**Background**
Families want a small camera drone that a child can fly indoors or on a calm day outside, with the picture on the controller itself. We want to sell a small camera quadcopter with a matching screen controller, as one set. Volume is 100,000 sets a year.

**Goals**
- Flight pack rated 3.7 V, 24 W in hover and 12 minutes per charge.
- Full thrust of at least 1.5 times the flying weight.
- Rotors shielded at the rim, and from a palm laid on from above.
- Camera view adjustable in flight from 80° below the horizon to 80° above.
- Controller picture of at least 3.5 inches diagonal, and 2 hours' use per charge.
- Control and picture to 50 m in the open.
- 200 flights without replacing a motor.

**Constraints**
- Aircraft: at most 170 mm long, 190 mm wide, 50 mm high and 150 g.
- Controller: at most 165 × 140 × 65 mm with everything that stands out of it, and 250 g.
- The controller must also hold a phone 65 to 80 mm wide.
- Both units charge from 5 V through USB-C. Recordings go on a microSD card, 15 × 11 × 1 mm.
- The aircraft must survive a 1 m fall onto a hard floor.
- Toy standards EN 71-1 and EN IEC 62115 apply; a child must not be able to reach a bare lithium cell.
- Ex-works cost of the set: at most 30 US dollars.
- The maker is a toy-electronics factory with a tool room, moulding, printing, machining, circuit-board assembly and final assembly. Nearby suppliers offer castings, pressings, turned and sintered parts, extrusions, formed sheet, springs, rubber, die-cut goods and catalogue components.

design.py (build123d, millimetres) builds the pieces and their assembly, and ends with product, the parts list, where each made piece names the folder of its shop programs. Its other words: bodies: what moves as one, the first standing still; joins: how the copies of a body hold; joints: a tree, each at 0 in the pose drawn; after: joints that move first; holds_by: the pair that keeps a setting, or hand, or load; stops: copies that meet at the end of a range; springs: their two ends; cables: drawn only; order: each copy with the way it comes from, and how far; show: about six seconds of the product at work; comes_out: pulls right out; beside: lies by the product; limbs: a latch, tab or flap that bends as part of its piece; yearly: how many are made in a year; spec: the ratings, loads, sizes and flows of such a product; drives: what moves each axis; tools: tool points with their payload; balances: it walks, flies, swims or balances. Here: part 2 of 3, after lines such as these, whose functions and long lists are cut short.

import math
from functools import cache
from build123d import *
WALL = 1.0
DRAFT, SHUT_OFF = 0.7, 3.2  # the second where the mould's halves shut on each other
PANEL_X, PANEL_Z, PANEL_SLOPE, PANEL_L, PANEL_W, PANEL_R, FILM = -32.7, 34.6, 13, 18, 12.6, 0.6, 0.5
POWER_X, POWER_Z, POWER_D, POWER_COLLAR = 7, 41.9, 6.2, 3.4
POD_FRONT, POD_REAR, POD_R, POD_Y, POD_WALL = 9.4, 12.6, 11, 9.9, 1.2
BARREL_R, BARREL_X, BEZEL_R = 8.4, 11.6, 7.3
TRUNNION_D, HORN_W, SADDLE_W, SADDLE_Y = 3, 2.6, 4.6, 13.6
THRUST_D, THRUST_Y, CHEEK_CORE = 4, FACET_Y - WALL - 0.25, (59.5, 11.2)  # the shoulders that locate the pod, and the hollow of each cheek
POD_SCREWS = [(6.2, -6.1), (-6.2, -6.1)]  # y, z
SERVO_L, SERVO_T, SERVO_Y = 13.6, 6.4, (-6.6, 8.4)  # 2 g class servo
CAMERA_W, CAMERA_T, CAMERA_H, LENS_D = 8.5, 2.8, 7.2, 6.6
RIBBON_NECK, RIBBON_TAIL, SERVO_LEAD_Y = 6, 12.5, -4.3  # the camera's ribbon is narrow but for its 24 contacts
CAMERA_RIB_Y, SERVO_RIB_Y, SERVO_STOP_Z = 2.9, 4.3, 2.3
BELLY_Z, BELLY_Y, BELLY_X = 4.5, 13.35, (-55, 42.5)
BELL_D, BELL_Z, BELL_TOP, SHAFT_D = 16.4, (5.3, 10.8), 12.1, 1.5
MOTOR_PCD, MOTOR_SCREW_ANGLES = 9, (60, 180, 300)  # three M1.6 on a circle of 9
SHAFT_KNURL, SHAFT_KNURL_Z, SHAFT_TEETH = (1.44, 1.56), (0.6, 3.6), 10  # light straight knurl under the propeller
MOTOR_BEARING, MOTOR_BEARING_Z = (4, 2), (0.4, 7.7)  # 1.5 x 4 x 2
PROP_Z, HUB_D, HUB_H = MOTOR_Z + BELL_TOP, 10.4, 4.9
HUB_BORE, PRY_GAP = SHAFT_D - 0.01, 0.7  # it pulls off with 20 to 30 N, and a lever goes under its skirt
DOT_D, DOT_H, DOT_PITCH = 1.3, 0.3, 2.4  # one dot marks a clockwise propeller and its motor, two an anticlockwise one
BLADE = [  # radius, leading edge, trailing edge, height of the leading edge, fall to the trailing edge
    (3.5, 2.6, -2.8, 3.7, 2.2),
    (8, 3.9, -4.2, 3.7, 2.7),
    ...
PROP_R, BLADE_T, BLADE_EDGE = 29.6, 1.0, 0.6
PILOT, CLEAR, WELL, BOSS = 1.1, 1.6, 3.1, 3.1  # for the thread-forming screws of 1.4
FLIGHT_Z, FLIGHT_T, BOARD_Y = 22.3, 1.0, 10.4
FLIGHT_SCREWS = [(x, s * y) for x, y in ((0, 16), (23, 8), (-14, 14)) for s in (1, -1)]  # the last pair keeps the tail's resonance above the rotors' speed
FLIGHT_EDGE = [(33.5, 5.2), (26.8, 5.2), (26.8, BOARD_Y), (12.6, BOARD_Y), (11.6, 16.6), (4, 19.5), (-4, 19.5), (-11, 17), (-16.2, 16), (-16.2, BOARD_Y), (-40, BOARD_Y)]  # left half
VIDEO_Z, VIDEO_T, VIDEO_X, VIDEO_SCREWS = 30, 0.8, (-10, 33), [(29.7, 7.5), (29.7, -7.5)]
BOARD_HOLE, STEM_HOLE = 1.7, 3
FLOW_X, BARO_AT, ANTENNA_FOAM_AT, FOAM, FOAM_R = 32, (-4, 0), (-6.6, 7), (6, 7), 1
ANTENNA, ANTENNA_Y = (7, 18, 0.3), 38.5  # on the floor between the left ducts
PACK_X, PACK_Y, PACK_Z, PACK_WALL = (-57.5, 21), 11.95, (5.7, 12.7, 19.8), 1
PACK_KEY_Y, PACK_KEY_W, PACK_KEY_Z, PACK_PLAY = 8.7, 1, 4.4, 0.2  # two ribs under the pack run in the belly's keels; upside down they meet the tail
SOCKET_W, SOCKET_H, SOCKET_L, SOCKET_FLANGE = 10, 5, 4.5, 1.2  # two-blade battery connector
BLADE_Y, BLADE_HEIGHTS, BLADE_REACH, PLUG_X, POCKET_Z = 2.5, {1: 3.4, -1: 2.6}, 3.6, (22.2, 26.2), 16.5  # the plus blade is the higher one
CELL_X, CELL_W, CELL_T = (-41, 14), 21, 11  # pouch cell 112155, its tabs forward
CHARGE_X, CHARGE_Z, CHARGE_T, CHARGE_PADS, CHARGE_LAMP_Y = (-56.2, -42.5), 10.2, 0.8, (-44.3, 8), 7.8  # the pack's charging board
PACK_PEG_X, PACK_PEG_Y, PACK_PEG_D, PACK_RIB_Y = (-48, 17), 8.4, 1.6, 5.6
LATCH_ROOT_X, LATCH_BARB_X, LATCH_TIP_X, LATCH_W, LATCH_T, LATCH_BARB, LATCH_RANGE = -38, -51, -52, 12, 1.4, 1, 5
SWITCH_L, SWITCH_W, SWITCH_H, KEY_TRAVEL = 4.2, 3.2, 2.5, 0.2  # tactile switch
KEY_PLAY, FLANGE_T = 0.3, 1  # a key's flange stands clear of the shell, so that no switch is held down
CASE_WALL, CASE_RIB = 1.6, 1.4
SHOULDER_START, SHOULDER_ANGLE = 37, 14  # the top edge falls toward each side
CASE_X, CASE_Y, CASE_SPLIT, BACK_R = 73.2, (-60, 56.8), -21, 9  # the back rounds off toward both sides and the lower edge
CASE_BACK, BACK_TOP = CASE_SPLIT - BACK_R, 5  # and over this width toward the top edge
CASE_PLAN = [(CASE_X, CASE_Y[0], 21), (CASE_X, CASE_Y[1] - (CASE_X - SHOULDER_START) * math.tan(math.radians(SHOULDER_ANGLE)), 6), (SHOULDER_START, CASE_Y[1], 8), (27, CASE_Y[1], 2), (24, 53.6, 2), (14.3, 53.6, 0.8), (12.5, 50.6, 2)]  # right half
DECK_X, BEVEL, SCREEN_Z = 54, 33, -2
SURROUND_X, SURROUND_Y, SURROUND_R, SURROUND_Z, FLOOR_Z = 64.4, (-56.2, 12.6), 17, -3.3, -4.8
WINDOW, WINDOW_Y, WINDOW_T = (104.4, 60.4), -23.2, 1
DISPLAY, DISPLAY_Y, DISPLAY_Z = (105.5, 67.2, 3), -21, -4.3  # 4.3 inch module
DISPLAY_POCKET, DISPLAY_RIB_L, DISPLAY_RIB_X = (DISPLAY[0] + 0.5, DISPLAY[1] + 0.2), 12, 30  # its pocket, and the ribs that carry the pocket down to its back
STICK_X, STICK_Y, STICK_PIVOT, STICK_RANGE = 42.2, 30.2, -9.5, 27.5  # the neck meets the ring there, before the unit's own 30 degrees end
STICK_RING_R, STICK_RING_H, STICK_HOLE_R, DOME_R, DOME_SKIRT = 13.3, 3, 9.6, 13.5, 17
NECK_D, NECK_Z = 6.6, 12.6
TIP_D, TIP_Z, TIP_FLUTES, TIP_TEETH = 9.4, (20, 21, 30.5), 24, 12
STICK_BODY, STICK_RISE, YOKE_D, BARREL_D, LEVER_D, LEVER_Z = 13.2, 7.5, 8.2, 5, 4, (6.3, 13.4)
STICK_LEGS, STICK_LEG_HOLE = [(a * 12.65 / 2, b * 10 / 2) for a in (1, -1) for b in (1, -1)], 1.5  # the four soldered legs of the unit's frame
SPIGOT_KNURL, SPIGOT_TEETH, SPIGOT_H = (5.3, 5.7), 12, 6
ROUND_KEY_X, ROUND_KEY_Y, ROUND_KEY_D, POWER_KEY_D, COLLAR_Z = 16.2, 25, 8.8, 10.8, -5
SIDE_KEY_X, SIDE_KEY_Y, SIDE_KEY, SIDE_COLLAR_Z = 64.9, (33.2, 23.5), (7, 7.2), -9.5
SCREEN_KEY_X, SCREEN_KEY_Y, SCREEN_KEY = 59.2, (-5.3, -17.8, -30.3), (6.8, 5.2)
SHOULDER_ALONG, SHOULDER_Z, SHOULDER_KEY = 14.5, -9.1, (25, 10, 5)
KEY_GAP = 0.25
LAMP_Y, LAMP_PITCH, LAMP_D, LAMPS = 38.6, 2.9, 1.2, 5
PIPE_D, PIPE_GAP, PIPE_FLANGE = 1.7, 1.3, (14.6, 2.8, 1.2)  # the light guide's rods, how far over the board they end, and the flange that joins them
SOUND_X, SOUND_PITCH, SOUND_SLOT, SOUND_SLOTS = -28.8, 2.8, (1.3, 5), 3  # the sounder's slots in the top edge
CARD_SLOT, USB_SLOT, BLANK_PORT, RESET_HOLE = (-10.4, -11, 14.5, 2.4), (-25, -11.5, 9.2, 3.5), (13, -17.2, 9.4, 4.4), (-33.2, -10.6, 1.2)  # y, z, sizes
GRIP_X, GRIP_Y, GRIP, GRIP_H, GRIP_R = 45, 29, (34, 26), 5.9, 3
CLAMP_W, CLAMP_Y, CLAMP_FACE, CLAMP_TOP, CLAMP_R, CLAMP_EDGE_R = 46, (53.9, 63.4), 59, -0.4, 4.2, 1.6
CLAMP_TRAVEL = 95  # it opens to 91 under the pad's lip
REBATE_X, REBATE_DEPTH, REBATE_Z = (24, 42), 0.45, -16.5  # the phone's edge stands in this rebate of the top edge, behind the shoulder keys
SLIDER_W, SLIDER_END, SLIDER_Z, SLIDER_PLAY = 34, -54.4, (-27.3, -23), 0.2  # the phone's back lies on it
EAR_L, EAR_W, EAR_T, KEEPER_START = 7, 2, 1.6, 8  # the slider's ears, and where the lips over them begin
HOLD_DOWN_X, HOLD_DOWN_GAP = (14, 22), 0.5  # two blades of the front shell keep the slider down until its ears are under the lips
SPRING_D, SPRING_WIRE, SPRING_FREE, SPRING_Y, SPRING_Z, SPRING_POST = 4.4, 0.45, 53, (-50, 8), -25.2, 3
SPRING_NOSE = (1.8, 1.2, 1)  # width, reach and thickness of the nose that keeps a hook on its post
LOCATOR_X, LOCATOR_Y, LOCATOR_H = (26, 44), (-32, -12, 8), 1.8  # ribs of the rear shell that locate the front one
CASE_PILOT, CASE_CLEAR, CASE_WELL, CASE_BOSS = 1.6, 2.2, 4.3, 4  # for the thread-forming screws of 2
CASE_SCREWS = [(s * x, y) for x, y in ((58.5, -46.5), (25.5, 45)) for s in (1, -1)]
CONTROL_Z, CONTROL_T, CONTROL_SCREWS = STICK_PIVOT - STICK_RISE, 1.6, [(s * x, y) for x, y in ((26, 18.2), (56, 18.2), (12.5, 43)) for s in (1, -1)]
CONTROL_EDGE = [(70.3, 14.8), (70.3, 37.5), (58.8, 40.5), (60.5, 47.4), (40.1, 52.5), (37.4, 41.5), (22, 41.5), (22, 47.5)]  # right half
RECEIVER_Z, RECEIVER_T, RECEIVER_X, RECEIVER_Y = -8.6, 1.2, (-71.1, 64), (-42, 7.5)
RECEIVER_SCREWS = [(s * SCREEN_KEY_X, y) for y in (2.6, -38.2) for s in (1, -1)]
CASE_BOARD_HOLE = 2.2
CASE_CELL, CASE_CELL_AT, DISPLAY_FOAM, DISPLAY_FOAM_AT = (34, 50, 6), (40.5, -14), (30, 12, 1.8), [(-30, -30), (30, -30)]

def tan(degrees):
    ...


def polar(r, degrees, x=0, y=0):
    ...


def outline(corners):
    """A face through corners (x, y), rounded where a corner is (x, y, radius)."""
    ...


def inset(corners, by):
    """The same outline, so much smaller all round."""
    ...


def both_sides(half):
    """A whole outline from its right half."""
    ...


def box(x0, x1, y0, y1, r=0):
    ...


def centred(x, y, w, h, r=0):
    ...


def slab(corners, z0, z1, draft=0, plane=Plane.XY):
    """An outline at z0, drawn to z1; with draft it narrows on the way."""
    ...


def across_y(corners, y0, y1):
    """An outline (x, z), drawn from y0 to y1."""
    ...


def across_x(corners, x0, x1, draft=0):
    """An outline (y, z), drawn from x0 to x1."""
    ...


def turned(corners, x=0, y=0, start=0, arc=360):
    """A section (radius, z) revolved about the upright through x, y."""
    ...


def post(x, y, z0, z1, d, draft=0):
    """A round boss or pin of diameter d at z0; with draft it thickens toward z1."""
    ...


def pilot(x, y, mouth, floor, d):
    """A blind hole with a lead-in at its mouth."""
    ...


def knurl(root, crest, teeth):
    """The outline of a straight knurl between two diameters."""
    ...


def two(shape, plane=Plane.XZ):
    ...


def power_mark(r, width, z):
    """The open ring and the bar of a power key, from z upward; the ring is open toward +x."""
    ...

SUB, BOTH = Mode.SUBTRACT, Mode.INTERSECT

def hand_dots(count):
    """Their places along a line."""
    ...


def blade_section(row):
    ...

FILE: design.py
@cache
def unmarked_propeller():
    """It turns anticlockwise."""
    with BuildPart() as blade:
        add(Solid.make_loft([blade_section(row) for row in BLADE]))
        add(slab([(20, 9), (35, 9), (35, -9), (PROP_R - 1.6, -9), (PROP_R + 0.1, 2.9, 3.5)], -5, 10), mode=SUB)
    with BuildPart() as propeller:
        add(turned([(0, 0), (HUB_D / 2 - 2, 0), (HUB_D / 2 - 2, PRY_GAP), (HUB_D / 2, PRY_GAP), (HUB_D / 2 - 0.07, HUB_H, 0.4), (0, HUB_H)]))
        with PolarLocations(0, 3):
            add(blade.part)
        add(turned([(1.9, 0), (HUB_D / 2 - 1.1, 0), (HUB_D / 2 - 1.2, HUB_H - 1.2), (2, HUB_H - 1.2)]), mode=SUB)  # cored
        add(pilot(0, 0, 0, HUB_H, HUB_BORE), mode=SUB)  # pressed on the shaft's knurl
    return propeller.part


def hub_dots(count):
    return [post(HUB_D / 2 - 2.2, y, HUB_H - 0.2, HUB_H + DOT_H, DOT_D) for y in hand_dots(count)]


def make_anticlockwise_propeller():
    with BuildPart() as propeller:
        add(unmarked_propeller())
        add(hub_dots(2))
    return propeller.part


def make_clockwise_propeller():
    with BuildPart() as propeller:
        add(mirror(unmarked_propeller(), Plane.XZ, mode=Mode.PRIVATE))
        add(hub_dots(1))
    return propeller.part


def make_motor_base():
    """Three arms and the bearing tube"""
    d, h = MOTOR_BEARING
    low, high = MOTOR_BEARING_Z
    with BuildPart() as base:
        add(turned([(d / 2, 0), (3.4, 0), (3.4, 1.8), (2.6, 2.4), (2.6, high + h), (d / 2, high + h), (d / 2, high), (1.5, high), (1.5, low + h), (d / 2, low + h)]))
        for t in MOTOR_SCREW_ANGLES:
            add(Rot(0, 0, t) * slab([(2.2, -2.2), (7.6, -1.8, 1), (7.6, 1.8, 1), (2.2, 2.2)], 0, 2.2))
            add(post(*polar(MOTOR_PCD / 2, t), 0, 2.2, 1.6), mode=SUB)
    return base.part


def make_motor_stator():
    """Nine wound teeth, 13 x 3"""
    low = BELL_Z[0] + 1
    with BuildPart() as stator:
        add(turned(box(2.6, 3.3, low, low + 3)))
        with PolarLocations(0, 9):
            add(across_x(centred(0, low + 1.5, 2.2, 4.8, 0.9), 3.25, 5.9))
            add(turned(box(5.7, 6.5, low, low + 3), start=-16, arc=32))
    return stator.part


def make_motor_bell():
    """A steel ring with twelve magnets."""
    with BuildPart() as bell:
        add(turned(box(BELL_D / 2 - 0.5, BELL_D / 2, *BELL_Z)))
        with PolarLocations(0, 12):
            add(turned(box(6.75, BELL_D / 2 - 0.4, BELL_Z[0] + 0.6, BELL_Z[0] + 4.4), start=-12, arc=24))
    return bell.part


def make_motor_rotor():
    """The bell's cap with the knurled shaft and its retaining ring."""
    r, shaft, low, rim = BELL_D / 2, SHAFT_D / 2, MOTOR_BEARING_Z[0], BELL_Z[1]
    high = MOTOR_BEARING_Z[1] + MOTOR_BEARING[1] + 0.05
    with BuildPart() as rotor:
        add(turned([(0, -0.8), (shaft, -0.8), (shaft, low - 0.45), (1.3, low - 0.45), (1.3, low - 0.05), (shaft, low - 0.05), (shaft, high), (1.1, high), (2.4, rim + 0.1), (r - 1, rim + 0.1), (r - 1, rim - 0.7),
                    (r - 0.5, rim - 0.7), (r - 0.5, rim), (r, rim), (r - 0.3, rim + 0.6), (HUB_D / 2, BELL_TOP), (shaft, BELL_TOP), (shaft, BELL_TOP + 3.9), (shaft - 0.2, BELL_TOP + 4.2), (0, BELL_TOP + 4.2)]))
        with PolarLocations(0, 6):
            add(turned(box(5.4, r - 1.2, rim - 1, BELL_TOP + 1), start=-17, arc=34), mode=SUB)
        knurled = [BELL_TOP + z for z in SHAFT_KNURL_Z]
        add(post(0, 0, *knurled, 2 * SHAFT_D), mode=SUB)
        add(slab(knurl(*SHAFT_KNURL, SHAFT_TEETH), *knurled))
    return rotor.part


def make_motor_bearing():
    """Ball bearing 1.5 x 4 x 2"""
    d, h = MOTOR_BEARING
    with BuildPart() as bearing:
        add(turned(box(SHAFT_D / 2 + 0.015, d / 2, 0, h)))
        add([turned(box(1.15, 1.65, z, z + 0.15)) for z in (0, h - 0.15)], mode=SUB)
    return bearing.part


# ---------------------------------------------------------------- camera pod: about the tilt axis, the lens along +x
ALONG_X = Rot(0, 90, 0)
ALONG_Y = Rot(-90, 0, 0)
CAMERA_X = SERVO_T / 2 + 0.1


def pod_drum(reach, w=0):
    """Half of the drum, reaching that far forward or back, with draft on its two sides."""
    way, y = math.copysign(1, reach), POD_Y - w
    with BuildPart() as drum:
        with BuildSketch(Plane.XZ):
            Ellipse(abs(reach) - w, POD_R - w)
        extrude(amount=y + 1, both=True)
        add(slab([(-way * w, -y), (way * 15, 0.2 - y), (way * 15, y - 0.2), (-way * w, y)], -15, 15), mode=BOTH)
        rims = [e for e in drum.edges() if e.geom_type != GeomType.LINE and abs(e.center().X) > 1]
        if w:
            fillet(rims, w / 2)
        else:
            chamfer(rims, 0.5)
    return drum.part


def pod_pin(y, z, x0, x1, d, draft=0):
    return Pos(0, y, z) * ALONG_X * post(0, 0, x0, x1, d, draft)


def pod_trunnion(way):
    """Half of it, on the right side"""
    r = TRUNNION_D / 2
    section = [(0, 0.6 - POD_Y), (THRUST_D / 2, 0.6 - POD_Y), (THRUST_D / 2, -THRUST_Y), (r, -THRUST_Y), (r, -SADDLE_Y), (0, -SADDLE_Y)]
    return ALONG_Y * turned(section) & slab(box(0, way * 5, -20, 20), -5, 5)


def pod_collar():
    """The hole for the servo's collar, on the left side"""
    return ALONG_Y * post(0, 0, POD_Y - 2, POD_Y + 1, 4.4)


def pod_window():
    """In the pod's back. The ribbon's tail is threaded through the wide part and its neck lies in the upper one, so that tilting only bends it flatwise"""
    wide, narrow, low, high = RIBBON_TAIL / 2 + 0.3, RIBBON_NECK / 2 + 0.5, SERVO_STOP_Z - 0.8, SERVO_T / 2 + 1.8
    return across_x(both_sides([(wide, -low, 0.6), (wide, low, 0.6), (narrow, low, 0.6), (narrow, high, 0.6)]), 4 - POD_REAR, -POD_REAR - 1, DRAFT)


def pod_wells():
    return [across_x(box(y - WELL / 2, y + WELL / 2, -14, z + WELL / 2, WELL / 2 - 0.1), -WALL, -14, -1) for y, z in POD_SCREWS]


@cache
def make_pod_front():
    with BuildPart() as room:
        add(pod_drum(POD_FRONT, POD_WALL))
        add(ALONG_X * turned([(0, 2), (BARREL_R - 1.2, 2), (BARREL_R - 1.4, BARREL_X - 2), (0, BARREL_X - 2)]))
        add([pod_pin(y, z, -1, 12, BOSS, 1) for y, z in POD_SCREWS], mode=SUB)
        # four ribs, near the camera's corners, keep it level
        add([across_x(box(a * CAMERA_RIB_Y - 0.5, a * CAMERA_RIB_Y + 0.5, b * (CAMERA_W / 2 + 0.04), b * 12), CAMERA_X + 1, BARREL_X, -DRAFT) for a in (1, -1) for b in (1, -1)], mode=SUB)
    with BuildPart() as pod:
        add(pod_drum(POD_FRONT))
        add(ALONG_X * turned([(0, 2), (POD_Y - 0.15, 2), (POD_Y - 0.3, 4.5, 5), (BARREL_R + 0.05, 9.3, 5), (BARREL_R, BARREL_X, 0.4), (0, BARREL_X)]))
        add(room.part, mode=SUB)
        add([Pos(0, y, z) * ALONG_X * pilot(0, 0, 0, 4.7, PILOT) for y, z in POD_SCREWS], mode=SUB)
        add([pod_pin(0, 0, BARREL_X - 1, BARREL_X, 2 * BEZEL_R + 0.1), pod_pin(0, 0, 5, BARREL_X, LENS_D + 0.1)], mode=SUB)
        add(pod_trunnion(1))
        add(pod_collar(), mode=SUB)
    return pod.part


@cache
def make_pod_rear():
    with BuildPart() as room:
        add(pod_drum(-POD_REAR, POD_WALL))
        add([across_x(box(y - WELL / 2 - 1.1, y + WELL / 2 + 1.1, -16, z + WELL / 2 + 1.1, WELL / 2 + 1), 0, -14, -1) for y, z in POD_SCREWS], mode=SUB)
        add([across_x(box(y, 2.3 * y, -12, z + 1.5), 0, -14, -1) for y, z in POD_SCREWS], mode=SUB)
        # the servo lies between ribs, and two more behind its foot keep its horn in the saddle
        add([across_x(box(y - 0.5, y + 0.5, s * (SERVO_T / 2 + 0.2), s * 12), -1, -14, -DRAFT) for y, s in ((0, -1), (SERVO_RIB_Y, 1), (-SERVO_RIB_Y, 1))], mode=SUB)
        add([across_x(box(-POD_Y, SERVO_Y[0] - 0.15, s * SERVO_STOP_Z - 0.5, s * SERVO_STOP_Z + 0.5), -1, -14, -DRAFT) for s in (1, -1)], mode=SUB)
    with BuildPart() as pod:
        add(pod_drum(-POD_REAR))
        add(room.part, mode=SUB)
        add(pod_wells() + [pod_pin(y, z, 1, -2, CLEAR) for y, z in POD_SCREWS], mode=SUB)
        add([pod_window(), pod_collar()], mode=SUB)
        add(pod_trunnion(-1))
    return pod.part


def make_lens_bezel():
    with BuildPart() as bezel:
        add(turned([(2.7, 0), (BEZEL_R, 0), (BEZEL_R, 1), (3.6, 1), (2.7, 0.5)]))
    return bezel.part


def make_camera():
    """Sensor, holder and lens, along +z"""
    with BuildPart() as camera:
        add(slab(centred(0, 0, CAMERA_W, CAMERA_W, 0.6), 0, CAMERA_T))
        add(turned([(0, CAMERA_T), (LENS_D / 2, CAMERA_T), (LENS_D / 2, CAMERA_H, 0.3), (2.2, CAMERA_H), (1.5, CAMERA_H - 0.6), (0.8, CAMERA_H - 0.25, 2), (0, CAMERA_H - 0.25)]))
    return camera.part


def make_servo_case():
    """Its shaft lies along y"""
    with BuildPart() as case:
        add(across_y(box(SERVO_T / 2 - SERVO_L, SERVO_T / 2, -SERVO_T / 2, SERVO_T / 2, 0.8), *SERVO_Y))
        add(ALONG_Y * post(0, 0, SERVO_Y[1], POD_Y, 4.3))
        add(ALONG_Y * post(0, 0, SERVO_Y[1] - 3, POD_Y, 2.66), mode=SUB)
    return case.part


def make_servo_output():
    """The spline with its square horn"""
    with BuildPart() as output:
        add(ALONG_Y * post(0, 0, SERVO_Y[1] - 2.95, POD_Y + 0.5, 2.6))
        add(ALONG_Y * post(0, 0, POD_Y + 0.1, THRUST_Y, THRUST_D))
        add(across_y(centred(0, 0, HORN_W, HORN_W, 0.3), THRUST_Y - 0.05, SADDLE_Y))
    return output.part


# ---------------------------------------------------------------- boards, button and battery
def flight_outline():
    return [(x, y, 1) for x, y in FLIGHT_EDGE] + [(x, -y, 1) for x, y in FLIGHT_EDGE[::-1]]


def bare_board(corners, thickness, holes):
    with BuildPart() as board:
        with BuildSketch():
            add(outline(corners))
            for x, y, d in holes:
                with Locations((x, y)):
                    Circle(d / 2, mode=SUB)
        extrude(amount=thickness)
    return board.part


FLIGHT_BOARD = (flight_outline(), FLIGHT_T, [(x, y, BOARD_HOLE) for x, y in FLIGHT_SCREWS])
VIDEO_BOARD = (box(*VIDEO_X, -BOARD_Y, BOARD_Y, 1), VIDEO_T, [(x, y, BOARD_HOLE) for x, y in VIDEO_SCREWS] + [(POWER_X, 0, STEM_HOLE)])
CHARGE_BOARD = (box(*CHARGE_X, -BOARD_Y, BOARD_Y, 1), CHARGE_T, [(PACK_PEG_X[0], s * PACK_PEG_Y, BOARD_HOLE) for s in (1, -1)])


def make_flight_board():
    return bare_board(*FLIGHT_BOARD)


def make_video_board():
    return bare_board(*VIDEO_BOARD)


def make_charge_board():
    return bare_board(*CHARGE_BOARD)


def make_icon_panel():
    with BuildPart() as film:
        with BuildSketch():
            RectangleRounded(PANEL_L, PANEL_W, PANEL_R)
        extrude(amount=FILM)
    return film.part


def make_foam_pad():
    with BuildPart() as pad:
        with BuildSketch():
            RectangleRounded(FOAM[0], FOAM[0], FOAM_R)
        extrude(amount=FOAM[1])
    return pad.part


def make_antenna():
    with BuildPart() as antenna:
        with BuildSketch():
            RectangleRounded(*ANTENNA[:2], 1)
        extrude(amount=ANTENNA[2])
    return antenna.part


BUTTON_H = POWER_Z - FLIGHT_Z - FLIGHT_T - SWITCH_H
BUTTON_FLANGE = BUTTON_H - POWER_COLLAR - KEY_PLAY - FLANGE_T


def make_power_button():
    """Its stem stands on the flight board's switch; a lug keeps it from turning."""
    r, top, low = POWER_D / 2, BUTTON_H, BUTTON_FLANGE
    with BuildPart() as button:
        add(turned([(0, 0), (0.85, 0), (1.05, top - 1.4), (r - 1, top - 1.4), (r - 0.95, low), (r + 1, low), (r + 1, low + FLANGE_T), (r + 0.04, low + FLANGE_T), (r, top), (0, top)]))
        add(slab(box(-r - 0.8, 0.5 - r, -0.55, 0.55), low + 0.5, low + 2.5))
        add(power_mark(r + 0.1, 0.8, top - 0.35), mode=SUB)
    return button.part


def make_switch_base():
    """Tactile switch 4.2 x 3.2 x 2.5"""
    with BuildPart() as base:
        add(slab(centred(0, 0, SWITCH_L, SWITCH_W, 0.4), 0, SWITCH_H - 0.7))
        add(post(0, 0, 0.8, SWITCH_H, 2.1), mode=SUB)
    return base.part


def make_switch_plunger():
    with BuildPart() as plunger:
        add(post(0, 0, 0.8 + KEY_TRAVEL, SWITCH_H, 2))
    return plunger.part


def pack_notches():
    """For the USB-C socket and the charging lamp at the tail, and the blade socket in front"""
    (tail, nose), seam = PACK_X, PACK_Z[1]
    return [across_x(centred(0, seam, *USB_SLOT[2:], 0.3), tail - 1, tail + 2), Pos(0, CHARGE_LAMP_Y, seam) * ALONG_X * post(0, 0, tail - 1, tail + 2, 1.4),
            across_x(centred(0, seam, SOCKET_W + 0.1, SOCKET_H + 0.1), nose - 2, nose + 1)]


def pack_half(z, radius, w=0):
    """A tray from the seam to z, or the room in it"""
    seam = PACK_Z[1]
    with BuildPart() as half:
        add(slab(inset(box(*PACK_X, -PACK_Y, PACK_Y, 2.4), w), seam, z - math.copysign(w, z - seam), DRAFT))
        fillet(half.edges().group_by(Axis.Z)[-1 if z > seam else 0], radius - 0.8 * w)
    return half.part


def socket_ribs(z):
    """From the wall at z to the blade socket; they stand lengthwise behind its flange"""
    seam = PACK_Z[1]
    return two(slab(box(CELL_X[1] + 0.8, PACK_X[1] - 2.05, 2.4, 3.6), seam + math.copysign(SOCKET_H / 2 + 0.05, z - seam), z, -DRAFT))


def pack_rib(x0, x1, z0, z1):
    """One on each side of the USB-C socket, thicker toward z1"""
    return two(slab(box(x0, x1, PACK_RIB_Y - 0.5, PACK_RIB_Y + 0.5), z0, z1, -DRAFT))


# x, y, and where the tray's boss and the lid's post end; the rear pair clamps the charging board
PACK_PEGS = [(x, s * PACK_PEG_Y, *ends) for x, ends in zip(PACK_PEG_X, ((CHARGE_Z, CHARGE_Z + CHARGE_T), (PACK_Z[1], PACK_Z[1]))) for s in (1, -1)]
LATCH_SLIT = [(LATCH_ROOT_X, LATCH_W / 2), (LATCH_ROOT_X, LATCH_W / 2 + 1), (LATCH_TIP_X - 1, LATCH_W / 2 + 1), (LATCH_TIP_X - 1, -LATCH_W / 2 - 1), (LATCH_ROOT_X, -LATCH_W / 2 - 1), (LATCH_ROOT_X, -LATCH_W / 2), (LATCH_TIP_X, -LATCH_W / 2), (LATCH_TIP_X, LATCH_W / 2)]
LATCH_STOP_Z = CHARGE_Z - (LATCH_ROOT_X - LATCH_TIP_X) * tan(LATCH_RANGE)


@cache
def make_battery_tray():
    low = PACK_Z[0]
    with BuildPart() as tray:
        add(pack_half(low, 2))
        add(two(slab(box(BELLY_X[0] + 1, PACK_X[1] - 0.5, PACK_KEY_Y - PACK_KEY_W / 2, PACK_KEY_Y + PACK_KEY_W / 2), PACK_KEY_Z, low + 2, -DRAFT)))
        add([pack_half(low, 2, PACK_WALL), *pack_notches()], mode=SUB)
        # the latch; two nibs on its tip stop on the charging board, which the lid's ribs back
        add(slab(box(LATCH_TIP_X - 0.5, LATCH_ROOT_X + 2, -LATCH_W / 2 - 0.5, LATCH_W / 2 + 0.5), low + 0.5, low + LATCH_T))
        add(two(slab(box(LATCH_TIP_X + 0.1, LATCH_BARB_X + 0.4, LATCH_W / 2 - 1.1, LATCH_W / 2 - 0.1), LATCH_STOP_Z, low + 0.5, -DRAFT)))
        add(slab(LATCH_SLIT, low - 1, low + PACK_WALL + 0.5), mode=SUB)
        add(across_y([(LATCH_BARB_X, low + 0.3), (LATCH_BARB_X, low - LATCH_BARB), (LATCH_BARB_X + 0.8, low - LATCH_BARB), (LATCH_BARB_X + 3.5, low), (LATCH_BARB_X + 3.5, low + 0.3)], 0.5 - LATCH_W / 2, LATCH_W / 2 - 0.5))
        add(slab(box(PACK_X[0] + 0.25, PACK_X[0] + 1.55, -8, 8), low + 1.4, BELLY_Z + 0.1, DRAFT))  # a lip for the fingernail
        add(socket_ribs(low + 0.5) + pack_rib(PACK_X[0] + 0.8, LATCH_TIP_X - 2, CHARGE_Z, low + 0.8))
        add([post(x, y, top, low + 0.5, PACK_PEG_D + 1.9, DRAFT) for x, y, top, _ in PACK_PEGS])
        add([post(x, y, top, top - 2.5, PACK_PEG_D + 0.1) for x, y, top, _ in PACK_PEGS], mode=SUB)
    return tray.part


@cache
def make_battery_lid():
    """The ridge on its rim melts away in the ultrasonic weld and is left out"""
    low, seam, high = PACK_Z
    with BuildPart() as lid:
        add(pack_half(high, 1.4))
        add([pack_half(high, 1.4, PACK_WALL), *pack_notches()], mode=SUB)
        add([post(x, y, foot, high - 0.5, PACK_PEG_D + 1, DRAFT) for x, y, _, foot in PACK_PEGS] + [post(x, y, foot, top - 2, PACK_PEG_D) for x, y, top, foot in PACK_PEGS])
        add(socket_ribs(high - 0.5) + pack_rib(CHARGE_X[0] + 0.6, LATCH_BARB_X + 0.6, CHARGE_Z + CHARGE_T, high - 0.5))
        # a bulkhead parts the cell from the latch and the charging board; the charging leads pass its lower corners
        wall = (CHARGE_X[1] + CELL_X[0]) / 2
        add(slab(centred(wall, 0, 1, 2 * PACK_Y - 5.6), low + LATCH_T + 0.7, seam, -DRAFT))
        add(slab(centred(wall, 0, 1.15, 2 * PACK_Y - 1.6), seam, high - 0.5, -DRAFT))
        roof = high - PACK_WALL
        fillet([e for e in lid.edges() if abs(e.center().Z - roof) < 0.01 and abs(e.center().X - wall + 0.65) < 0.1 and e.length > PACK_Y], PACK_WALL / 2)
    return lid.part


def make_cell():
    """Pouch cell, taped to the lid with room to swell below it; its protection is folded onto its front end"""
    with BuildPart() as cell:
        add(across_x(centred(0, PACK_Z[2] - PACK_WALL - CELL_T / 2, CELL_W, CELL_T, 2), *CELL_X))
    return cell.part


def make_battery_socket():
    """Its slots are flared for the blades"""
    nose, seam = PACK_X[1], PACK_Z[1]
    with BuildPart() as socket:
        add(across_x(centred(0, seam, SOCKET_W, SOCKET_H), nose - SOCKET_L, nose))
        add(across_x(centred(0, seam, SOCKET_W + 2 * SOCKET_FLANGE, SOCKET_H + 2 * SOCKET_FLANGE), nose - 2, nose - PACK_WALL - 0.1))
        for s, h in BLADE_HEIGHTS.items():
            add([across_x(centred(s * BLADE_Y, seam, 0.7, h + 0.2), nose - 4, nose), across_x(centred(s * BLADE_Y, seam, 1.8, h + 1.3), nose, nose - 0.7, 40)], mode=SUB)
    return socket.part


def make_battery_plug():
    """It hangs under the flight board, in the frame's pocket"""
    seam, tip = PACK_Z[1], PACK_X[1] - BLADE_REACH
    with BuildPart() as plug:
        add(slab(box(*PLUG_X, -SOCKET_W / 2, SOCKET_W / 2), seam - 3, FLIGHT_Z))
        chamfer(plug.edges().group_by(Axis.Z)[0], 0.5)
        for s, h in BLADE_HEIGHTS.items():
            add(across_y([(PLUG_X[0] + 1, seam - h / 2), (tip, seam - h / 2, 0.8), (tip, seam + h / 2, 0.8), (PLUG_X[0] + 1, seam + h / 2)], s * BLADE_Y - 0.3, s * BLADE_Y + 0.3))
    return plug.part


# ---------------------------------------------------------------- the controller's shells
SURROUND_PLAN = both_sides([(SURROUND_X, SURROUND_Y[0], SURROUND_R), (SURROUND_X, 5.5, 9), (DECK_X + 0.6, SURROUND_Y[1], 3)])
STICKS = {"left": -STICK_X, "right": STICK_X}
STICK_AXES = {"left": ("throttle", "yaw"), "right": ("pitch", "roll")}
ROUND_KEYS = [(-ROUND_KEY_X, ROUND_KEY_Y), (ROUND_KEY_X, ROUND_KEY_Y)]
KEY_SEATS = [(x, y, ROUND_KEY_D) for x, y in ROUND_KEYS] + [(0, ROUND_KEY_Y, POWER_KEY_D)]
SIDE_KEYS = [(s * SIDE_KEY_X, y) for s in (-1, 1) for y in SIDE_KEY_Y]
SCREEN_KEYS = [(s * SCREEN_KEY_X, y) for s in (-1, 1) for y in SCREEN_KEY_Y]
LAMP_SPOTS = [((k - (LAMPS - 1) / 2) * LAMP_PITCH, LAMP_Y) for k in range(LAMPS)]
SHOULDER_X, SHOULDER_Y = polar(SHOULDER_ALONG, -SHOULDER_ANGLE, SHOULDER_START, CASE_Y[1] - 0.25)
SHOULDERS = [Pos(s * SHOULDER_X, SHOULDER_Y, SHOULDER_Z) * Rot(0, 0, -s * SHOULDER_ANGLE) * Rot(0, 0 if s > 0 else 180, 0) * Rot(-90, 0, 0) for s in (-1, 1)]
SHOULDER_FLANGE, SHOULDER_STOP = -2, 0.45  # posts of the rear shell stop a key after so much
SIDE_SWITCH_RISE, SIDE_SWITCH_PINS, SIDE_SWITCH_BODY, SIDE_SWITCH_BRACKET = 4, 3.85, (-4.7, -1.25), -8  # from the plunger's tip


def deck(w=0):
    """The raised upper face, which falls toward both sides."""
    fall = -SCREEN_Z / (SURROUND_X - DECK_X)
    return across_y(both_sides([(DECK_X + 22, -30), (DECK_X + 22, -22 * fall - w), (DECK_X, -w)]), 2, 70)


def case_plan(w=0):
    return inset(both_sides(CASE_PLAN if not w else CASE_PLAN[:3] + [corner[:2] for corner in CASE_PLAN[3:]]), w)

@cache
def case_body(w=0):
    top, fall = inset(box(-SURROUND_X, SURROUND_X, SURROUND_Y[0], 110, SURROUND_R), -0.2), 14
    with BuildPart() as body:
        add(slab(inset(top, -fall / tan(BEVEL)), SCREEN_Z - fall - 1.2 * w, SCREEN_Z + 3 - 1.2 * w, 90 - BEVEL))
        add(slab(box(-100, 100, -100, 120), -30, SCREEN_Z - fall - 1.2 * w))
        add(slab(box(-100, 100, -100, 120), SCREEN_Z - w, 10) - deck(w), mode=SUB)
        add(slab(case_plan(w), CASE_SPLIT - w, 1, 1), mode=BOTH)
    return body.part


def side_window(y, z, w, h, r, depth=2.4):
    """In the left wall, formed by a slide."""
    return across_x(inset(centred(y, z, w, h, r), -0.06), -CASE_X - 2, -CASE_X + depth, 1)


def ports():
    y, z, d = RESET_HOLE
    return [side_window(*CARD_SLOT, 0.4), side_window(*USB_SLOT, 1.6), side_window(*BLANK_PORT, 1.2, 0.5), Pos(0, y, z) * ALONG_X * post(0, 0, -CASE_X - 2, -CASE_X + 2.4, d)]


def shoulder_windows():
    """Both are formed by one slide, which draws along y."""
    width = (SHOULDER_KEY[0] + 2 * KEY_GAP) * math.cos(math.radians(SHOULDER_ANGLE)) + CASE_WALL * tan(SHOULDER_ANGLE)
    window = slab(centred(SHOULDER_X - 0.2, SHOULDER_Z, width, SHOULDER_KEY[1] + 2 * KEY_GAP - 0.1, 1.6), 6 - SHOULDER_Y, -CASE_Y[1] - 2, -DRAFT, Plane.XZ)
    return two(window & SHOULDERS[1] * slab(centred(0, 0, 50, 30), -2.4, 20), Plane.YZ)


def sound_slots():
    """Formed by the slide of the shoulder windows"""
    return [slab(centred(SOUND_X - k * SOUND_PITCH, SHOULDER_Z, *SOUND_SLOT, 0.5), CASE_WALL + 1 - CASE_Y[1], -CASE_Y[1] - 2, -DRAFT, Plane.XZ) for k in range(SOUND_SLOTS)]


def key_holes():
    """Of the round keys and the side keys, through their collars."""
    return ([turned([(0, COLLAR_Z), (d / 2 + KEY_GAP, COLLAR_Z), (d / 2 + KEY_GAP + 0.07, -0.6), (d / 2 + 1.3, 0.05), (0, 0.05)], x, y) for x, y, d in KEY_SEATS]
            + [slab(inset(centred(x, y, *SIDE_KEY, 1.4), -KEY_GAP), SIDE_COLLAR_Z, 1, -DRAFT) for x, y in SIDE_KEYS])


def receiver_pilots():
    """They run through, and the screen surround covers them"""
    return [pilot(x, y, RECEIVER_Z, SURROUND_Z, CASE_PILOT) for x, y in RECEIVER_SCREWS]


def clamp_slot():
    """In the rear shell's top wall"""
    half = SLIDER_W / 2 + SLIDER_PLAY
    return slab(box(-half, half, CASE_PLAN[-1][1] - 2 * CASE_WALL, CLAMP_Y[0] + 1), SLIDER_Z[0] - 0.1, CASE_SPLIT + 1, -SHUT_OFF)


def clamp_tab():
    """The front shell's wall reaches down into that slot, over the slider"""
    low, half = SLIDER_Z[1] + SLIDER_PLAY, SLIDER_W / 2 + SLIDER_PLAY
    wall = slab(case_plan(), CASE_SPLIT, low) - slab(case_plan(CASE_WALL), CASE_SPLIT, low)
    return wall & slab(box(-half, half, 40, 60), CASE_SPLIT, low, 1)


def hold_downs():
    """Over the slider's walls, between the two boards; the display's top edge lies against them"""
    edge = DISPLAY_Y + DISPLAY_POCKET[1] / 2
    return two(slab(box(*HOLD_DOWN_X, edge, edge + CASE_RIB), FLOOR_Z, SLIDER_Z[1] + HOLD_DOWN_GAP, 0.55), Plane.YZ)


def display_ribs():
    """One at each side of the display and two at its lower edge"""
    x, y = (size / 2 + CASE_RIB / 2 for size in DISPLAY_POCKET)
    plans = [centred(x, DISPLAY_Y, CASE_RIB, DISPLAY_RIB_L), centred(DISPLAY_RIB_X, DISPLAY_Y - y, DISPLAY_RIB_L, CASE_RIB)]
    return [rib for plan in plans for rib in two(slab(plan, FLOOR_Z, DISPLAY_Z - DISPLAY[2], DRAFT), Plane.YZ)]


def phone_rebates():
    """One on each side of the clamp"""
    floor = CASE_Y[1] - REBATE_DEPTH
    section = [(floor - 0.1, CASE_SPLIT - 1), (floor, REBATE_Z), (floor + 1, REBATE_Z + 1), (floor + 3, REBATE_Z + 1), (floor + 3, CASE_SPLIT - 1)]
    return two(across_x(section, 20, 50) & slab(box(*REBATE_X, floor - 2, floor + 2), CASE_SPLIT - 1, 0, SHUT_OFF), Plane.YZ)


def gate_relief():
    """Under the deck's edge, for the scar of the screen surround's gate"""
    return slab(box(-4, 4, SURROUND_Y[1] + 0.1, SURROUND_Y[1] + 2), -CASE_WALL, FLOOR_Z - 1, -SHUT_OFF)


def stick_ring(x, w=0):
    if w:
        return turned([(0, -3), (STICK_RING_R + 1.6, -3), (STICK_RING_R + 1.2, -1.5), (STICK_RING_R - 1, 0.9), (STICK_HOLE_R, 0.45), (0, 0.45)], x, STICK_Y)
    return turned([(0, -1), (STICK_RING_R + 3.6, -1), (STICK_RING_R + 3.5, 0.02), (STICK_RING_R + 1.5, 0.5, 3), (STICK_RING_R, STICK_RING_H, 0.5), (STICK_RING_R - 1.1, STICK_RING_H, 0.5), (STICK_HOLE_R + 0.5, 1.7), (0, 1.7)], x, STICK_Y)


@cache
def make_controller_front_shell():
    with BuildPart() as room:
        add(case_body(CASE_WALL))
        fillet([e for e in room.edges() if e.bounding_box().min.Y > 47 and e.bounding_box().min.Z > SCREEN_Z - CASE_WALL - 0.4], CASE_WALL / 2)
        add([stick_ring(x, CASE_WALL) for x in STICKS.values()])
        add(slab(inset(SURROUND_PLAN, -1.5), FLOOR_Z, 2, -1), mode=SUB)
        # collars of the keys, and screw bosses
        add([post(x, y, COLLAR_Z, 2, d + 2.8, 1) for x, y, d in KEY_SEATS], mode=SUB)
        add([slab(centred(s * 1.5, ROUND_KEY_Y + POWER_KEY_D / 2 + 2.3, 1.3, 1.8), COLLAR_Z - 1.6, 2, -DRAFT) for s in (1, -1)], mode=SUB)  # a fork for the power key's lug
        add([slab(box(s * (SIDE_KEY_X - SIDE_KEY[0] / 2 - 1.5), s * CASE_X, SIDE_KEY_Y[1] - SIDE_KEY[1] / 2 - 1.5, SIDE_KEY_Y[0] + SIDE_KEY[1] / 2 + 1.5), SIDE_COLLAR_Z, 2, -1) for s in (1, -1)], mode=SUB)
        add([post(x, y, CASE_SPLIT + 0.6, 2, CASE_BOSS, DRAFT) for x, y in CASE_SCREWS], mode=SUB)
        add([post(x, y, CONTROL_Z, 2, CASE_BOSS, DRAFT) for x, y in CONTROL_SCREWS], mode=SUB)
        add([post(x, y, RECEIVER_Z, 2, CASE_BOSS, DRAFT) for x, y in RECEIVER_SCREWS], mode=SUB)
    with BuildPart() as shell:
        add(case_body())
        add([stick_ring(x) for x in STICKS.values()])
        add(room.part, mode=SUB)
        add(slab(inset(SURROUND_PLAN, -0.2), SURROUND_Z, 2, -1), mode=SUB)
        add(slab(centred(0, DISPLAY_Y, *DISPLAY_POCKET, 0.3), FLOOR_Z - 1, SURROUND_Z + 0.1) & slab(box(-60, 60, -60, SURROUND_Y[1] + 0.15), -10, 0), mode=SUB)
        add([post(x, STICK_Y, -2, 5, 2 * STICK_HOLE_R) for x in STICKS.values()], mode=SUB)
        add(key_holes(), mode=SUB)
        add([slab(inset(centred(x, y, *SCREEN_KEY, 1.4), -KEY_GAP), FLOOR_Z - 1, 0) for x, y in SCREEN_KEYS], mode=SUB)
        add([post(x, y, -3, 1, LAMP_D) for x, y in LAMP_SPOTS], mode=SUB)
        add([pilot(x, y, CASE_SPLIT + 0.6, CASE_SPLIT + 5.8, CASE_PILOT) for x, y in CASE_SCREWS] + [pilot(x, y, CONTROL_Z, CONTROL_Z + 5.1, CASE_PILOT) for x, y in CONTROL_SCREWS] + receiver_pilots(), mode=SUB)
        add([*ports(), *shoulder_windows(), *sound_slots(), *phone_rebates(), gate_relief()], mode=SUB)
        add([clamp_tab(), *hold_downs(), *display_ribs()])
    return shell.part


SLIDER_STOP_Y, KEEPER_Z = SLIDER_END + EAR_L + CLAMP_TRAVEL, SLIDER_Z[0] + EAR_T + SLIDER_PLAY
SHELL_POST = Pos(0, SPRING_Y[0] - SPRING_POST / 2 - 0.05, SPRING_Z + 2) * Rot(0, 0, 180)  # the tops of the spring's posts, with +y away from the spring
SLIDER_POST = Pos(0, SPRING_Y[1] + SPRING_POST / 2 + 0.1, SLIDER_Z[1])


def spring_nose():
    """At the top of a post, over the spring's hook"""
    width, reach, thickness = SPRING_NOSE
    return slab(box(-width / 2, width / 2, 0, SPRING_POST / 2 + reach), -thickness, 0, DRAFT)


def nose_window():
    """Through the floor, under that nose"""
    width, reach, thickness = SPRING_NOSE
    return slab(inset(box(-width / 2, width / 2, SPRING_POST / 2 - 0.2, SPRING_POST / 2 + reach), -0.1), -thickness, CASE_BACK - SLIDER_Z[1] - 1, -SHUT_OFF)


def keeper_windows():
    """Through the back, under the lips that keep the slider's ears down"""
    inner = SLIDER_W / 2 + SLIDER_PLAY
    return two(slab(box(inner - 0.1, inner + EAR_W, KEEPER_START - 0.1, SLIDER_STOP_Y), KEEPER_Z, CASE_BACK - 1, -SHUT_OFF), Plane.YZ)


def back_section(angle, w):
    """The back's outline where its rounding has turned by this angle from the split."""
    (reach, drop), top = polar(BACK_R - w, angle), BACK_TOP - polar(BACK_TOP - w, angle)[0]
    side, (low_r, high_r, knee_r) = BACK_R - reach, (corner[2] for corner in CASE_PLAN[:3])
    x, y, knee = CASE_X - side, CASE_Y[1] - top, SHOULDER_START - top * tan(SHOULDER_ANGLE / 2)
    half = [(x, CASE_Y[0] + side, low_r - w), (x, y - (x - knee) * tan(SHOULDER_ANGLE), high_r - w), (knee, y, knee_r - w)]
    return (Pos(0, 0, CASE_SPLIT - drop) * outline(both_sides(half))).outer_wire()


@cache
def case_back(w=0):
    """A cushion below the split, with the clamp's notch in its top edge."""
    clear = CASE_Y[1] + 0.1 + w
    notched = [(90, -70), (90, clear), (CASE_PLAN[3][0] + 0.1 + w, clear, CASE_PLAN[3][2]), *CASE_PLAN[4:]]
    with BuildPart() as back:
        add(Solid.make_loft([back_section(angle, w) for angle in range(0, 91, 10)]))
        add(slab(inset(both_sides([corner[:2] for corner in notched] if w else notched), w), CASE_SPLIT, CASE_BACK - 1, 1), mode=BOTH)
    return back.part


def locators():
    """They stand square to the wall, and their chamfered ends enter the front shell"""
    face, top = -CASE_WALL - 0.15, CASE_SPLIT + LOCATOR_H
    side = across_y([(-0.5, CASE_BACK), (-0.5, CASE_SPLIT), (face, CASE_SPLIT), (face - 0.05, top - 0.7), (face - 0.5, top), (face - 2.2, top), (face - 3.2, CASE_BACK)], -2, 2)
    rib = side & slab(centred(0, 0, 20, CASE_RIB), top, CASE_BACK, -0.55)
    places = [Pos(CASE_X, y) for y in LOCATOR_Y] + [Pos(x, CASE_Y[0]) * Rot(0, 0, -90) for x in LOCATOR_X]
    inside = case_back(CASE_WALL / 2) + slab(box(-80, 80, -70, 70), CASE_SPLIT, top + 1)
    return [half for place in places for half in two(place * rib & inside, Plane.YZ)]


def shoulder_stops():
    """A gusset behind each end of both shoulder keys; a key rocks about their tops onto its switch"""
    face, floor, top = SHOULDER_FLANGE - FLANGE_T - SHOULDER_STOP, CASE_BACK + CASE_WALL - 0.3, SHOULDER_Z + SHOULDER_KEY[1] / 2 - 0.5
    side = across_x([(face + 0.2, floor), (face - 0.05, top), (face - 2.5, top), (face - 8, floor)], -2, 2)
    gusset = side & slab(centred(0, 0, CASE_RIB, 40), top, floor, -0.55)
    right = Pos(SHOULDER_X, SHOULDER_Y) * Rot(0, 0, -SHOULDER_ANGLE)
    return [stop for s in (1, -1) for stop in two(right * Pos(s * (SHOULDER_KEY[0] / 2 - 0.3), 0) * gusset, Plane.YZ)]


@cache
def make_controller_rear_shell():
    floor = CASE_BACK + CASE_WALL

    def grip(x, w):
        with BuildPart() as bulge:
            add(slab(inset(centred(x, GRIP_Y, *GRIP, 12), w), CASE_BACK + 2 * w + 0.5, CASE_BACK - GRIP_H + w, 25))
            fillet(bulge.edges().group_by(Axis.Z)[0], 3.5 - w)
        return bulge.part

    def grip_roots(body, z):
        back = min((face for face in body.faces() if face.geom_type == GeomType.PLANE), key=lambda face: abs(face.center().Z - z))
        return [edge for hole in back.inner_wires() for edge in hole.edges()]

    with BuildPart() as room:
        add(case_back(CASE_WALL))
        add([grip(s * GRIP_X, 0.85 * CASE_WALL) & slab(box(-80, 80, -80, 80), -40, floor + 0.5) for s in (1, -1)])
        fillet(grip_roots(room, floor), GRIP_R + 0.5)
    with BuildPart() as shell:
        add(case_back())
        add([grip(s * GRIP_X, 0) for s in (1, -1)])
        fillet(grip_roots(shell, CASE_BACK), GRIP_R)
        add([room.part, clamp_slot()], mode=SUB)
        # wells of the case screws
        add([post(x, y, CASE_SPLIT + 0.6, floor - 0.3, CASE_WELL + 2.6, 1) for x, y in CASE_SCREWS])
        add([post(x, y, CASE_SPLIT - 0.9, CASE_BACK - 1, CASE_WELL, 1) for x, y in CASE_SCREWS] + [post(x, y, CASE_BACK, CASE_SPLIT + 1, CASE_CLEAR) for x, y in CASE_SCREWS], mode=SUB)
        # the clamp's runners, guides, lips and end stops, and the spring's post
        inner, start = SLIDER_W / 2 + SLIDER_PLAY, SLIDER_END + 2
        guide, top = (inner + EAR_W, inner + EAR_W + CASE_RIB), KEEPER_Z + CASE_RIB
        add(two(slab(box(SLIDER_W / 2 - 2.4, SLIDER_W / 2 - 2.4 + CASE_RIB, start + 2, CLAMP_Y[0] - 1.5), SLIDER_Z[0] - 0.1, floor - 0.3, -DRAFT), Plane.YZ))
        add(two(slab([(guide[0] + 0.1, start), (guide[1] + 0.1, start), (guide[1] + 0.1, SLIDER_STOP_Y + 2), (inner + 0.05, SLIDER_STOP_Y + 2), (inner + 0.05, KEEPER_START + 0.05), (guide[0] + 0.1, KEEPER_START + 0.05)], top, floor - 0.3, -DRAFT), Plane.YZ))
        add(keeper_windows(), mode=SUB)
        add([post(*SHELL_POST.position, floor - 0.3, SPRING_POST, DRAFT), SHELL_POST * spring_nose()])
        add(SHELL_POST * nose_window(), mode=SUB)
        add(shoulder_stops() + locators())
        # a rib at each end of the cell
        x, y = CASE_CELL_AT
        add([slab(centred(x, y + s * (CASE_CELL[1] / 2 + 1.1), 20, CASE_RIB), floor + 3, floor - 0.3, -DRAFT) for s in (1, -1)])
    return shell.part


@cache
def make_screen_surround():
    window_top = WINDOW_Y + WINDOW[1] / 2 + 0.6
    with BuildPart() as surround:
        add(across_x([(window_top, SCREEN_Z), (SURROUND_Y[1] + 0.1, 0.05), (SURROUND_Y[1] + 0.1, SCREEN_Z)], -70, 70) & deck())
        add(slab(box(-70, 70, -70, 20), SURROUND_Z, SCREEN_Z))
        add(slab(SURROUND_PLAN, SURROUND_Z, 1, 1), mode=BOTH)
        add(slab(centred(0, DISPLAY_Y - 0.4, DISPLAY[0], DISPLAY[1] - 0.8, 0.5), SURROUND_Z, DISPLAY_Z + 0.05))  # the ledge of the window lies on the display
        add(slab(centred(0, WINDOW_Y + 0.15, WINDOW[0] + 0.4, WINDOW[1] + 0.7, 3.2), SCREEN_Z - WINDOW_T, 1), mode=SUB)  # with room at the top for the scar of the window's gate
        add(slab(centred(0, WINDOW_Y, WINDOW[0] - 1.6, WINDOW[1] - 1.6, 2.2), -6, 0), mode=SUB)
        add([slab(inset(centred(x, y, *SCREEN_KEY, 1.4), -KEY_GAP), -6, 0) for x, y in SCREEN_KEYS], mode=SUB)
    return surround.part


def make_screen_window():
    with BuildPart() as window:
        with BuildSketch():
            RectangleRounded(*WINDOW, 3)
        extrude(amount=WINDOW_T)
    return window.part


def make_display():
    with BuildPart() as display:
        add(slab(centred(0, 0, *DISPLAY[:2], 0.3), -DISPLAY[2], 0))
    return display.part


def make_display_foam():
    with BuildPart() as pad:
        with BuildSketch():
            RectangleRounded(*DISPLAY_FOAM[:2], FOAM_R)
        extrude(amount=DISPLAY_FOAM[2])
    return pad.part


def make_light_guide():
    """Five rods carry the lamps' light to the holes in the face"""
    length, width, thickness = PIPE_FLANGE
    with BuildPart() as guide:
        add(slab(centred(0, 0, length, width), -CASE_WALL - thickness, -CASE_WALL))
        with GridLocations(LAMP_PITCH, 0, LAMPS, 1):
            add(post(0, 0, CONTROL_Z + PIPE_GAP, -CASE_WALL - thickness, PIPE_D))
            add(turned([(0, -CASE_WALL), (LAMP_D / 2 - 0.07, -CASE_WALL), (LAMP_D / 2 - 0.07, -0.6), (LAMP_D / 2 - 0.2, -0.3), (0, -0.3)]))
    return guide.part


CONTROL_BOARD = ([(x, y, 1) for x, y in both_sides(CONTROL_EDGE)], CONTROL_T, [(x, y, CASE_BOARD_HOLE) for x, y in CONTROL_SCREWS])
RECEIVER_BOARD = (box(*RECEIVER_X, *RECEIVER_Y, 1), RECEIVER_T, [(x, y, CASE_BOARD_HOLE) for x, y in RECEIVER_SCREWS])


def make_control_board():
    corners, thickness, holes = CONTROL_BOARD
    return bare_board(corners, thickness, holes + [(x + a, STICK_Y + b, STICK_LEG_HOLE) for x in STICKS.values() for a, b in STICK_LEGS])


def make_receiver_board():
    return bare_board(*RECEIVER_BOARD)


def make_controller_cell():
    with BuildPart() as cell:
        add(across_y(centred(0, CASE_CELL[2] / 2, CASE_CELL[0], CASE_CELL[2], 2), -CASE_CELL[1] / 2, CASE_CELL[1] / 2))
    return cell.part


# ---------------------------------------------------------------- keys; each stem stands on its switch
ROUND_FLANGE, SIDE_FLANGE, SCREEN_FLANGE = (z - KEY_PLAY - FLANGE_T for z in (COLLAR_Z, SIDE_COLLAR_Z, FLOOR_Z))  # their undersides


def round_key(d):
    r, foot, low = d / 2, CONTROL_Z + SWITCH_H, ROUND_FLANGE
    with BuildPart() as key:
        add(turned([(0, foot), (0.95, foot), (1.1, -1.2), (r - 1.25, -1.2), (r - 1.15, low), (r + 1.2, low), (r + 1.2, low + FLANGE_T), (r + 0.03, low + FLANGE_T), (r - 0.05, 0.1, 0.5), (0, 0.2)]))
    return key.part


def make_round_key():
    return round_key(ROUND_KEY_D)


def make_power_key():
    with BuildPart() as key:
        add(round_key(POWER_KEY_D))
        add(slab(box(-0.65, 0.65, POWER_KEY_D / 2, POWER_KEY_D / 2 + 2.8), ROUND_FLANGE, ROUND_FLANGE + FLANGE_T))  # a lug keeps it from turning
        add([Rot(0, 0, 90) * groove for groove in power_mark(2.7, 0.7, -0.1)], mode=SUB)
    return key.part


@cache
def make_side_key():
    """Its top follows the bevel, which falls toward +x."""
    w, h = SIDE_KEY
    roof = lambda drop: across_y([(-5, -0.2 - drop), (-0.6, -1.05 - drop, 3), (5, -4.4 - drop), (5, 3), (-5, 3)], -6, 6)
    with BuildPart() as key:
        add(slab(centred(0, 0, w, h, 1.4), SIDE_FLANGE + FLANGE_T, 1, DRAFT))
        add(roof(0), mode=SUB)
        add(slab(box(-w / 2 - 1, w / 2, -h / 2 - 0.9, h / 2 + 0.9, 1.4), SIDE_FLANGE, SIDE_FLANGE + FLANGE_T))
        add(slab(centred(0, 0, w - 2.3, h - 2.3, 0.6), SIDE_FLANGE, 1, DRAFT) - roof(1.5) - post(0, 0, -11, 2, 2.1, DRAFT), mode=SUB)
        add(post(0, 0, CONTROL_Z + SWITCH_H, SIDE_FLANGE + 0.1, 2, DRAFT))
    return key.part


def make_screen_key():
    with BuildPart() as key:
        add(slab(centred(0, 0, *SCREEN_KEY, 1.4), SCREEN_FLANGE + FLANGE_T, SCREEN_Z + 0.7, DRAFT))
        fillet(key.edges().group_by(Axis.Z)[-1], 0.7)
        add(slab(inset(centred(0, 0, *SCREEN_KEY, 1.4), -0.9), SCREEN_FLANGE, SCREEN_FLANGE + FLANGE_T))
        add(slab(inset(centred(0, 0, *SCREEN_KEY, 1.6), 1.1), SCREEN_FLANGE, SCREEN_Z - 0.5, DRAFT), mode=SUB)
        add(slab(centred(0, 0, 1.4, SCREEN_KEY[1] - 1.2), RECEIVER_Z + SWITCH_H, SCREEN_Z - 0.3, -DRAFT))
    return key.part


def make_shoulder_key():
    """It is pressed along -z; +x points to the controller's side."""
    w, h, out = SHOULDER_KEY
    crown = lambda drop: across_y([(-w / 2 - 1, out - 0.9 - drop), (1, out + 0.4 - drop, 40), (w / 2 + 1, out - 2.2 - drop), (w / 2 + 1, 8), (-w / 2 - 1, 8)], -8, 8)
    back = SHOULDER_FLANGE - FLANGE_T
    with BuildPart() as room:
        add(slab(centred(0, 0, w - 2.6, h - 2.6, 0.9), back, out, 1))
        add([crown(1.4), slab(centred(0, 0, 1.2, h), back, out, -0.6)], mode=SUB)
        fillet([e for e in room.edges() if e.bounding_box().min.Z > 0], 0.6)
    with BuildPart() as key:
        add(slab(centred(0, 0, w, h, 1.5), SHOULDER_FLANGE, out + 1, 1))
        add(crown(0), mode=SUB)
        add(slab(centred(0, 0, w + 2.4, h, 1.5), back, SHOULDER_FLANGE))
        add(room.part, mode=SUB)
    return key.part


def make_side_switch_base():
    """Right-angle tactile switch 6 x 6 with its bracket, standing on z = 0 and facing +y"""
    back, top = SIDE_SWITCH_BODY[0], SIDE_SWITCH_RISE + 3
    with BuildPart() as base:
        add(slab(box(-3.75, 3.75, *SIDE_SWITCH_BODY), 0, top))
        add(two(across_x([(back, 0), (back, top - 1), (SIDE_SWITCH_BRACKET, 1.5), (SIDE_SWITCH_BRACKET, 0)], 3.45, 3.75), Plane.YZ))
        add(Pos(0, 0, SIDE_SWITCH_RISE) * ALONG_Y * post(0, 0, -2.2 - KEY_TRAVEL, 0, 3.5), mode=SUB)
    return base.part


def make_side_switch_plunger():
    with BuildPart() as plunger:
        add(Pos(0, 0, SIDE_SWITCH_RISE) * ALONG_Y * post(0, 0, -2.2, 0, 3.4))
    return plunger.part


# ---------------------------------------------------------------- sticks, about their pivot
def make_stick_base():
    """Two-axis unit with its two potentiometers"""
    with BuildPart() as base:
        add(slab(centred(0, 0, STICK_BODY, STICK_BODY, 0.8), -STICK_RISE, 3))
        add([Rot(0, 0, t) * across_x(box(-4.5, 4.5, -STICK_RISE, 3, 1.5), STICK_BODY / 2 - 0.2, STICK_BODY / 2 + 3) for t in (0, -90)])
        add([turned([(0, -0.5), (2.1, -0.5), (4.2, 3), (0, 3)]), ALONG_X * post(0, 0, -5.05, 5.05, YOKE_D + 0.1)], mode=SUB)
    return base.part


def make_stick_yoke():
    """It turns about x and carries the lever"""
    with BuildPart() as yoke:
        add(ALONG_X * post(0, 0, -5, 5, YOKE_D))
        add(across_y(both_sides([(2.35, 0), (5.2, 5)]), -LEVER_D / 2 - 0.05, LEVER_D / 2 + 0.05), mode=SUB)
        add(ALONG_Y * post(0, 0, -3.05, 3.05, BARREL_D + 0.1), mode=SUB)
    return yoke.part


def lever_flat():
    return slab(box(LEVER_D / 2 - 0.45, 3, -3, 3), LEVER_Z[0] - 0.6, LEVER_Z[1] + 0.2)


def make_stick_lever():
    """It turns about y in the yoke"""
    with BuildPart() as lever:
        add(ALONG_Y * post(0, 0, -3, 3, BARREL_D))
        add(post(0, 0, 0, LEVER_Z[1], LEVER_D))
        add(lever_flat(), mode=SUB)
    return lever.part


@cache
def make_stick_dome():
    r, inner, socket = DOME_R, DOME_R - 1.1, LEVER_D / 2 + 1.25
    rim = polar(r, DOME_SKIRT)
    inner_rim = (math.sqrt(inner**2 - rim[1] ** 2), rim[1])
    with BuildPart() as dome:
        with BuildSketch(Plane.XZ):
            with BuildLine():
                ThreePointArc(rim, polar(r, 34), polar(r, 48))
                Polyline(polar(r, 48), (NECK_D / 2 + 0.3, NECK_Z), (NECK_D / 2, NECK_Z + 0.6), (NECK_D / 2 - 0.08, TIP_Z[0]), (0, TIP_Z[0]), (0, LEVER_Z[0]), (socket, LEVER_Z[0]), (socket + 0.1, 11.2), polar(inner, 47))
                ThreePointArc(polar(inner, 47), polar(inner, 34), inner_rim)
                Line(inner_rim, rim)
            make_face()
        revolve(axis=Axis.Z)
        add(slab(knurl(*SPIGOT_KNURL, SPIGOT_TEETH), TIP_Z[0], TIP_Z[0] + SPIGOT_H, DRAFT))  # the tip is pressed on this knurl
        add(pilot(0, 0, *LEVER_Z, LEVER_D - 0.08) - lever_flat(), mode=SUB)  # pressed on the lever's flat, and captive under the shell
        add(post(0, 0, LEVER_Z[1] + 1.2, TIP_Z[0] + SPIGOT_H, 2.6, DRAFT), mode=SUB)
    return dome.part
